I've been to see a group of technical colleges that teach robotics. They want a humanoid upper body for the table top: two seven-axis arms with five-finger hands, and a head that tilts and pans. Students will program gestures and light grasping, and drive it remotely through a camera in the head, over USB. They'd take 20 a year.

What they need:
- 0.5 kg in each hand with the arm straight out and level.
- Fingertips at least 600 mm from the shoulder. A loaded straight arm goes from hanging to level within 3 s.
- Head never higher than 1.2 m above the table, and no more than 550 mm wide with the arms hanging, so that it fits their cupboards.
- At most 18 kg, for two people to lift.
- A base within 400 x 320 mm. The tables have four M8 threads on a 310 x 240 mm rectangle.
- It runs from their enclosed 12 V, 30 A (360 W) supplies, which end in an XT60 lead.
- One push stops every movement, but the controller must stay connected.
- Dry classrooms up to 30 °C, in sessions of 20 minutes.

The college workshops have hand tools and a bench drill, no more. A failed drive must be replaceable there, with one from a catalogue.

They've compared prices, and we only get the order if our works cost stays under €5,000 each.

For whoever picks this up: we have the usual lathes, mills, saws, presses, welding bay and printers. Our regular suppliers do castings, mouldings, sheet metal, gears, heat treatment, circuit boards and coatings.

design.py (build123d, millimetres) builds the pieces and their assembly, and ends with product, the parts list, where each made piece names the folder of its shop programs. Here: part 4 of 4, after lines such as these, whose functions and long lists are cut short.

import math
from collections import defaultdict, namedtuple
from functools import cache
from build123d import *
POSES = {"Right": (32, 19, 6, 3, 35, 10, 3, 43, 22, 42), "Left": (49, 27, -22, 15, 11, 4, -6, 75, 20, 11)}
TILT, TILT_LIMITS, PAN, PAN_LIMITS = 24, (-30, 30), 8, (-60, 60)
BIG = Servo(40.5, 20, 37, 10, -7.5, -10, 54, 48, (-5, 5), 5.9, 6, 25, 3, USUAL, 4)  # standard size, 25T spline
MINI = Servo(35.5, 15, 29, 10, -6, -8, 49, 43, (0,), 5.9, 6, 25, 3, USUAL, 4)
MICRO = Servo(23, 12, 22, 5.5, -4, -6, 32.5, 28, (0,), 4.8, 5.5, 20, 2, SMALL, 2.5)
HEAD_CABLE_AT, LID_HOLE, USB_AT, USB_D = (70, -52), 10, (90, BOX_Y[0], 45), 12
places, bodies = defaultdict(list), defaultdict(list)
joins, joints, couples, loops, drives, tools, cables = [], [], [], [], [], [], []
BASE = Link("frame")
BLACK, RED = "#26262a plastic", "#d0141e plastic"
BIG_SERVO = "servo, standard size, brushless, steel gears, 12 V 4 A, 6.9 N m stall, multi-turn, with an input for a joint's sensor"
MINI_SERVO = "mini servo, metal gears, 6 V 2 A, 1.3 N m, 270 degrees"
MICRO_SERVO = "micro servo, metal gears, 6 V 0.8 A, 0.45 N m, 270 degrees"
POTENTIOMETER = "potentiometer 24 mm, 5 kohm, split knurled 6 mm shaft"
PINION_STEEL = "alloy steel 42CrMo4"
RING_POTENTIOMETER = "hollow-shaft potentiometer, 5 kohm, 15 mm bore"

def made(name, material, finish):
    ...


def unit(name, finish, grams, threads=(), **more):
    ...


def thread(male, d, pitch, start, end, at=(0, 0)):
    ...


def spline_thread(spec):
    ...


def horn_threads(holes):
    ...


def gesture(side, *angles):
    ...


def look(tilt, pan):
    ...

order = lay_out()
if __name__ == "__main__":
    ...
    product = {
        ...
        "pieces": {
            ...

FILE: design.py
            **made("Shoulder housing", "PETG", BLACK),
            **made("Bearing cap", "PETG", BLACK),
            **made("Swing shaft", "aluminium 7075-T6", "aluminium"),
            **made("Lift axle", "aluminium 7075-T6", "black anodised aluminium"),
            **made("Shoulder wheel", "case-hardening steel 16MnCr5", "blackened steel"),
            **made("Gear hub", "aluminium 7075-T6", "aluminium"),
            **made("Sensor strap", "PETG", BLACK),
            **made("Turn carrier", "PETG", BLACK),
            **made("Roll carrier", "PETG", BLACK),
            **made("Drive pulley", "PETG", BLACK),
            **made("Elbow pulley", "PETG", BLACK),
            **made("Elbow axle", "stainless steel 303", "stainless steel"),
            **made("Elbow spacer", "aluminium 6061-T6", "aluminium"),
            **made("Wrist crank", "stainless steel 304", "stainless steel"),
            **made("Push rod", "stainless steel 304", "stainless steel"),
            **made("Long phalanx", "PETG", BLACK),
            **made("Medium phalanx", "PETG", BLACK),
            **made("Short phalanx", "PETG", BLACK),
            **made("Middle phalanx", "PETG", BLACK),
            **made("Fingertip", "PETG", BLACK),
            **made("Thumb base", "PETG", BLACK),
            **made("Tendon pulley", "PETG", BLACK),
            **made("Right strut", "PETG", BLACK),
            **made("Left strut", "PETG", BLACK),
            **made("Right yoke", "PETG", BLACK),
            **made("Left yoke", "PETG", BLACK),
            **made("Right shoulder core", "PETG", BLACK),
            **made("Left shoulder core", "PETG", BLACK),
            **made("Right front cover", "PETG", BLACK),
            **made("Left front cover", "PETG", BLACK),
            **made("Right back cover", "PETG", BLACK),
            **made("Left back cover", "PETG", BLACK),
            **made("Right inner half", "PETG", BLACK),
            **made("Left inner half", "PETG", BLACK),
            **made("Right outer half", "PETG", BLACK),
            **made("Left outer half", "PETG", BLACK),
            **made("Right arm panel", "PETG", RED),
            **made("Left arm panel", "PETG", RED),
            **made("Right elbow", "PETG", BLACK),
            **made("Left elbow", "PETG", BLACK),
            **made("Right forearm body", "PETG", BLACK),
            **made("Left forearm body", "PETG", BLACK),
            **made("Right forearm cover", "PETG", BLACK),
            **made("Left forearm cover", "PETG", BLACK),
            **made("Right wrist link", "PETG", BLACK),
            **made("Left wrist link", "PETG", BLACK),
            **made("Right palm", "PETG", BLACK),
            **made("Left palm", "PETG", BLACK),
            **made("Right hand back", "PETG", BLACK),
            **made("Left hand back", "PETG", BLACK),
            **made("Right palm plate", "PETG", BLACK),
            **made("Left palm plate", "PETG", BLACK),
            "Cap screw M3x8": {"bought": "ISO4762 M3x8", "finish": "blackened steel"},
            "Cap screw M3x12": {"bought": "ISO4762 M3x12", "finish": "blackened steel"},
            "Cap screw M4x12": {"bought": "ISO4762 M4x12", "finish": "blackened steel"},
            "Cap screw M4x20": {"bought": "ISO4762 M4x20", "finish": "blackened steel"},
            "Cap screw M5x30": {"bought": "ISO4762 M5x30", "finish": "blackened steel"},
            "Cap screw M5x35": {"bought": "ISO4762 M5x35", "finish": "blackened steel"},
            "Cap screw M5x40": {"bought": "ISO4762 M5x40", "finish": "blackened steel"},
            "Cap screw M5x70": {"bought": "ISO4762 M5x70", "finish": "blackened steel"},
            "Cap screw M6x25": {"bought": "ISO4762 M6x25", "finish": "blackened steel"},
            "Button screw M3x6": {"bought": "ISO7380 M3x6", "finish": "blackened steel"},
            "Button screw M3x8": {"bought": "ISO7380 M3x8", "finish": "blackened steel"},
            "Button screw M3x10": {"bought": "ISO7380 M3x10", "finish": "blackened steel"},
            "Button screw M4x8": {"bought": "ISO7380 M4x8", "finish": "blackened steel"},
            "Button screw M5x10": {"bought": "ISO7380 M5x10", "finish": "blackened steel"},
            "Sunk screw M3x10": {"bought": "ISO10642 M3x10"},
            "Sunk screw M4x10": {"bought": "ISO10642 M4x10"},
            "Pan screw M2x5": {"bought": "ISO7045 M2x5"},
            "Screw 2.2x6.5": {"bought": "TAPPING 2.2x6.5", "finish": "blackened steel"},
            "Screw 2.2x13": {"bought": "TAPPING 2.2x13", "finish": "blackened steel"},
            "Screw 2.9x9.5": {"bought": "TAPPING 2.9x9.5", "finish": "blackened steel"},
            "Screw 2.9x13": {"bought": "TAPPING 2.9x13", "finish": "blackened steel"},
            "Screw 2.9x16": {"bought": "TAPPING 2.9x16", "finish": "blackened steel"},
            "Screw 2.9x25": {"bought": "TAPPING 2.9x25", "finish": "blackened steel"},
            "Nut M4": {"bought": "ISO4032 M4"},
            "Nut M5": {"bought": "ISO4032 M5"},
            "Washer M5": {"bought": "ISO7089 M5"},
            "Washer M6": {"bought": "ISO7089 M6"},
            "Insert M3x4": {"bought": "INSERT M3x4"},
            "Insert M3x6": {"bought": "INSERT M3x6"},
            "Insert M4x8": {"bought": "INSERT M4x8"},
            "Insert M5x10": {"bought": "INSERT M5x10"},
            "Inner ring 6805": {"bought": "BEARING 6805"},
            "Outer ring 6805": {"bought": "BEARING 6805"},
            "Inner ring 6802": {"bought": "BEARING 6802"},
            "Outer ring 6802": {"bought": "BEARING 6802"},
            "Inner ring 608": {"bought": "BEARING 608"},
            "Outer ring 608": {"bought": "BEARING 608"},
            "Big servo case": unit(BIG_SERVO, "black plastic", 78),
            "Big servo spline": unit(BIG_SERVO, "steel", 1.5, spline_thread(BIG)),
            "Big servo horn": unit(BIG_SERVO, "aluminium", 4, horn_threads(4)),
            "Mini servo case": unit(MINI_SERVO, "#1f5fbf plastic", 37),
            "Mini servo spline": unit(MINI_SERVO, "steel", 1.5, spline_thread(MINI)),
            "Mini servo horn": unit(MINI_SERVO, "aluminium", 2, horn_threads(2)),
            "Micro servo case": unit(MICRO_SERVO, "black plastic", 13),
            "Micro servo spline": unit(MICRO_SERVO, "brass", 1, spline_thread(MICRO)),
            "Pinion 12T": unit("servo pinion, hardened steel, module 1, 12 teeth, 25T spline", "steel", 8, material=PINION_STEEL),
            "Pinion 18T": unit("servo pinion, hardened steel, module 0.8, 18 teeth, 25T spline", "steel", 11, material=PINION_STEEL),
            "Belt": unit("toothed belt HTD 300-5M-9", "black rubber", 10, material="rubber"),
            "Pin 2x12": unit("hinge pin 2 x 12, one end knurled", "stainless steel", 0.3, material="stainless steel 304"),
            "Pin 2x68": unit("hinge pin 2 x 68, one end knurled", "stainless steel", 1.7, material="stainless steel 304"),
            "Pin 3x8": unit("hinge pin 3 x 8, one end knurled", "stainless steel", 0.4, material="stainless steel 304"),
            "Pin 4x8": unit("hinge pin 4 x 8, one end knurled", "stainless steel", 0.8, material="stainless steel 304"),
            "Pin 4x10": unit("hinge pin 4 x 10, one end knurled", "stainless steel", 1.0, material="stainless steel 304"),
            "Key": unit("parallel key DIN 6885 A 4 x 4 x 16", "steel", 2),
            "Circlip 25": unit("circlip DIN 471 25 x 1.2", "blackened steel", 2, material="spring steel", flexible=True),
            "Circlip 17": unit("circlip DIN 471 17 x 1", "blackened steel", 1, material="spring steel", flexible=True),
            "Shoulder screw": unit("shoulder screw 4 x 2.5, M3 x 3", "zinc steel", 1, [thread(True, 3, 0.5, 0, -3)]),
            "Potentiometer case": unit(POTENTIOMETER, "zinc steel", 14),
            "Potentiometer shaft": unit(POTENTIOMETER, "aluminium", 1),
            "Ring potentiometer case": unit(RING_POTENTIOMETER, "black plastic", 5),
            "Ring potentiometer rotor": unit(RING_POTENTIOMETER, "white plastic", 1),
            "Fan 30": unit("fan 30 x 30 x 7, 12 V 0.6 W", "black plastic", 6),
            "Fan 20": unit("fan 20 x 20 x 6, 6 V 0.3 W", "black plastic", 3),
            "Camera": unit("USB camera module 5 V 1 W, M12 lens", "black plastic", 12),
            "Converter": unit("step-down converter 12 V to 6 V 15 A, potted", "aluminium", 75),
            "Stop button": unit("latching stop button 22 mm, one break contact 3 A", "red plastic", 35, [thread(True, 22, 1, 0, -12)]),
            "Stop button nut": unit("ring nut M22 x 1", "black plastic", 2, [thread(False, 22, 1, 0, -5)]),
            "USB socket": unit("USB-C panel socket, M12 barrel", "black plastic", 6, [thread(True, USB_D, 1, 0, -10)]),
            "USB socket nut": unit("ring nut M12 x 1", "black plastic", 1, [thread(False, USB_D, 1, 0, -3)]),
            "Grommet": unit("grommet for a 10 mm hole, 3 mm wall", "black rubber", 0.5, material="rubber"),
            "Loom bush": unit("cable bush 14 x 12 x 20", "black rubber", 1, material="rubber"),
            "Inlet": unit("panel plug XT60E-M, 30 A", "yellow plastic", 6),
        },
        "bodies": bodies,
        "joins": joins,
        "joints": joints,
        "couples": couples,
        "loops": loops,
        "drives": drives,
        "tools": tools,
        # Supply: an enclosed 12 V 30 A unit with its own current limit stands apart and plugs into the inlet; 4 mm2 wires lead to the power board.
        #   Logic, 12 V, fused at 0.75 A: the controller module (its 5 V feeds the bus and the lift sensors), and the relay's coil through the stop button.
        #   The relay (30 A) feeds three 15 A fuses, so the stop button cuts every drive:
        #   Left and right shoulder, 12 V 15 A each, by the 5 mm feed (2 x 1.5 mm2 and the bus) to the board in the shoulder housing:
        #     swing, lift, turn and elbow servo on its four servo plugs; the 30 mm fan on its fan plug. These servos take 2 A at their rating and
        #     4 A stalled; the plugs are rated for 3 A, so they bear a stall only for seconds. An electronic fuse on the board for each
        #     servo plug cuts it off after 2 s above 3 A, until the controller resets it over the bus.
        #   Both converters, 12 V 15 A in together and 6 V 15 A out each, on 1.5 mm2 leads and one Mega-Fit plug (23 A a contact).
        #   Left and right forearm, 6 V, fused at 10 A each, by the 4.5 mm feed (1 mm2 a pole and the bus) to the board in the forearm:
        #     roll, bend and flex servo (2 A each) and thumb opposition (0.8 A) on its servo plugs, the thumb on its own plug, the four fingers
        #     (0.8 A each) on three pins each of the finger plug, and both 20 mm fans on the fan plug.
        #   Head, 6 V from the right converter, fused at 5 A, by the 3.5 mm cable (0.5 mm2 a pole and the bus): tilt and pan servo (2 A each).
        #   The 12 V feeds have Mini-Fit plugs and the 6 V feeds Micro-Fit plugs, two contacts a pole, so that neither fits the other's socket.
        # The camera takes its 5 V from the operator's computer, by its own 2.2 mm USB cable to the socket in the box.
        # Sensors: the swing and elbow potentiometers close their servos' loops; the lift potentiometers go to the controller's inputs A0 and A1,
        #   by the red and white leads outside the shoulders. No joint has a brake: without power the arms sink against their gearing.
        # The five servo boards are alike, so some of their plugs stay empty.
        # The 0.6 mm lines are the fingers' tendons. The cables' plugs aren't drawn, and each ends on its socket's place on the board
        "cables": cables,
        "order": order,
        "show": [
            {"move": gesture("Left", 55, 12, 10, 35, -30, 0, -15, 20, 0, 0) | gesture("Right", 10, 10, 0, 40, 0, 0, 0, 10, 5, 10) | look(20, 25), "seconds": 1.2},
            {"move": gesture("Left", 55, 12, 10, 35, -30, -10, 0, 70, 35, 60), "seconds": 0.8},
            {"move": gesture("Left", 25, 15, 20, 95, -50, 10, 15, 70, 35, 60) | gesture("Right", 75, 50, -45, 85, 45, 0, -15, 0, 0, 0) | look(-5, -35), "seconds": 1.6},
            {"move": gesture("Right", 75, 50, -20, 70, 45, 25, -15, 0, 0, 0), "seconds": 0.6},
            {"move": gesture("Right", 75, 50, -50, 95, 45, -25, -15, 0, 0, 0), "seconds": 0.6},
            {"move": gesture("Left", *POSES["Left"]) | gesture("Right", *POSES["Right"]) | look(TILT, PAN), "seconds": 1.6},
        ],
        "stands": False,
        "mounted": ["Base plate-1"],  # bolted to the table by four M8 screws, which aren't drawn
        "spec": {"grams": 16000, "volts": 12, "watts": 360},
    }
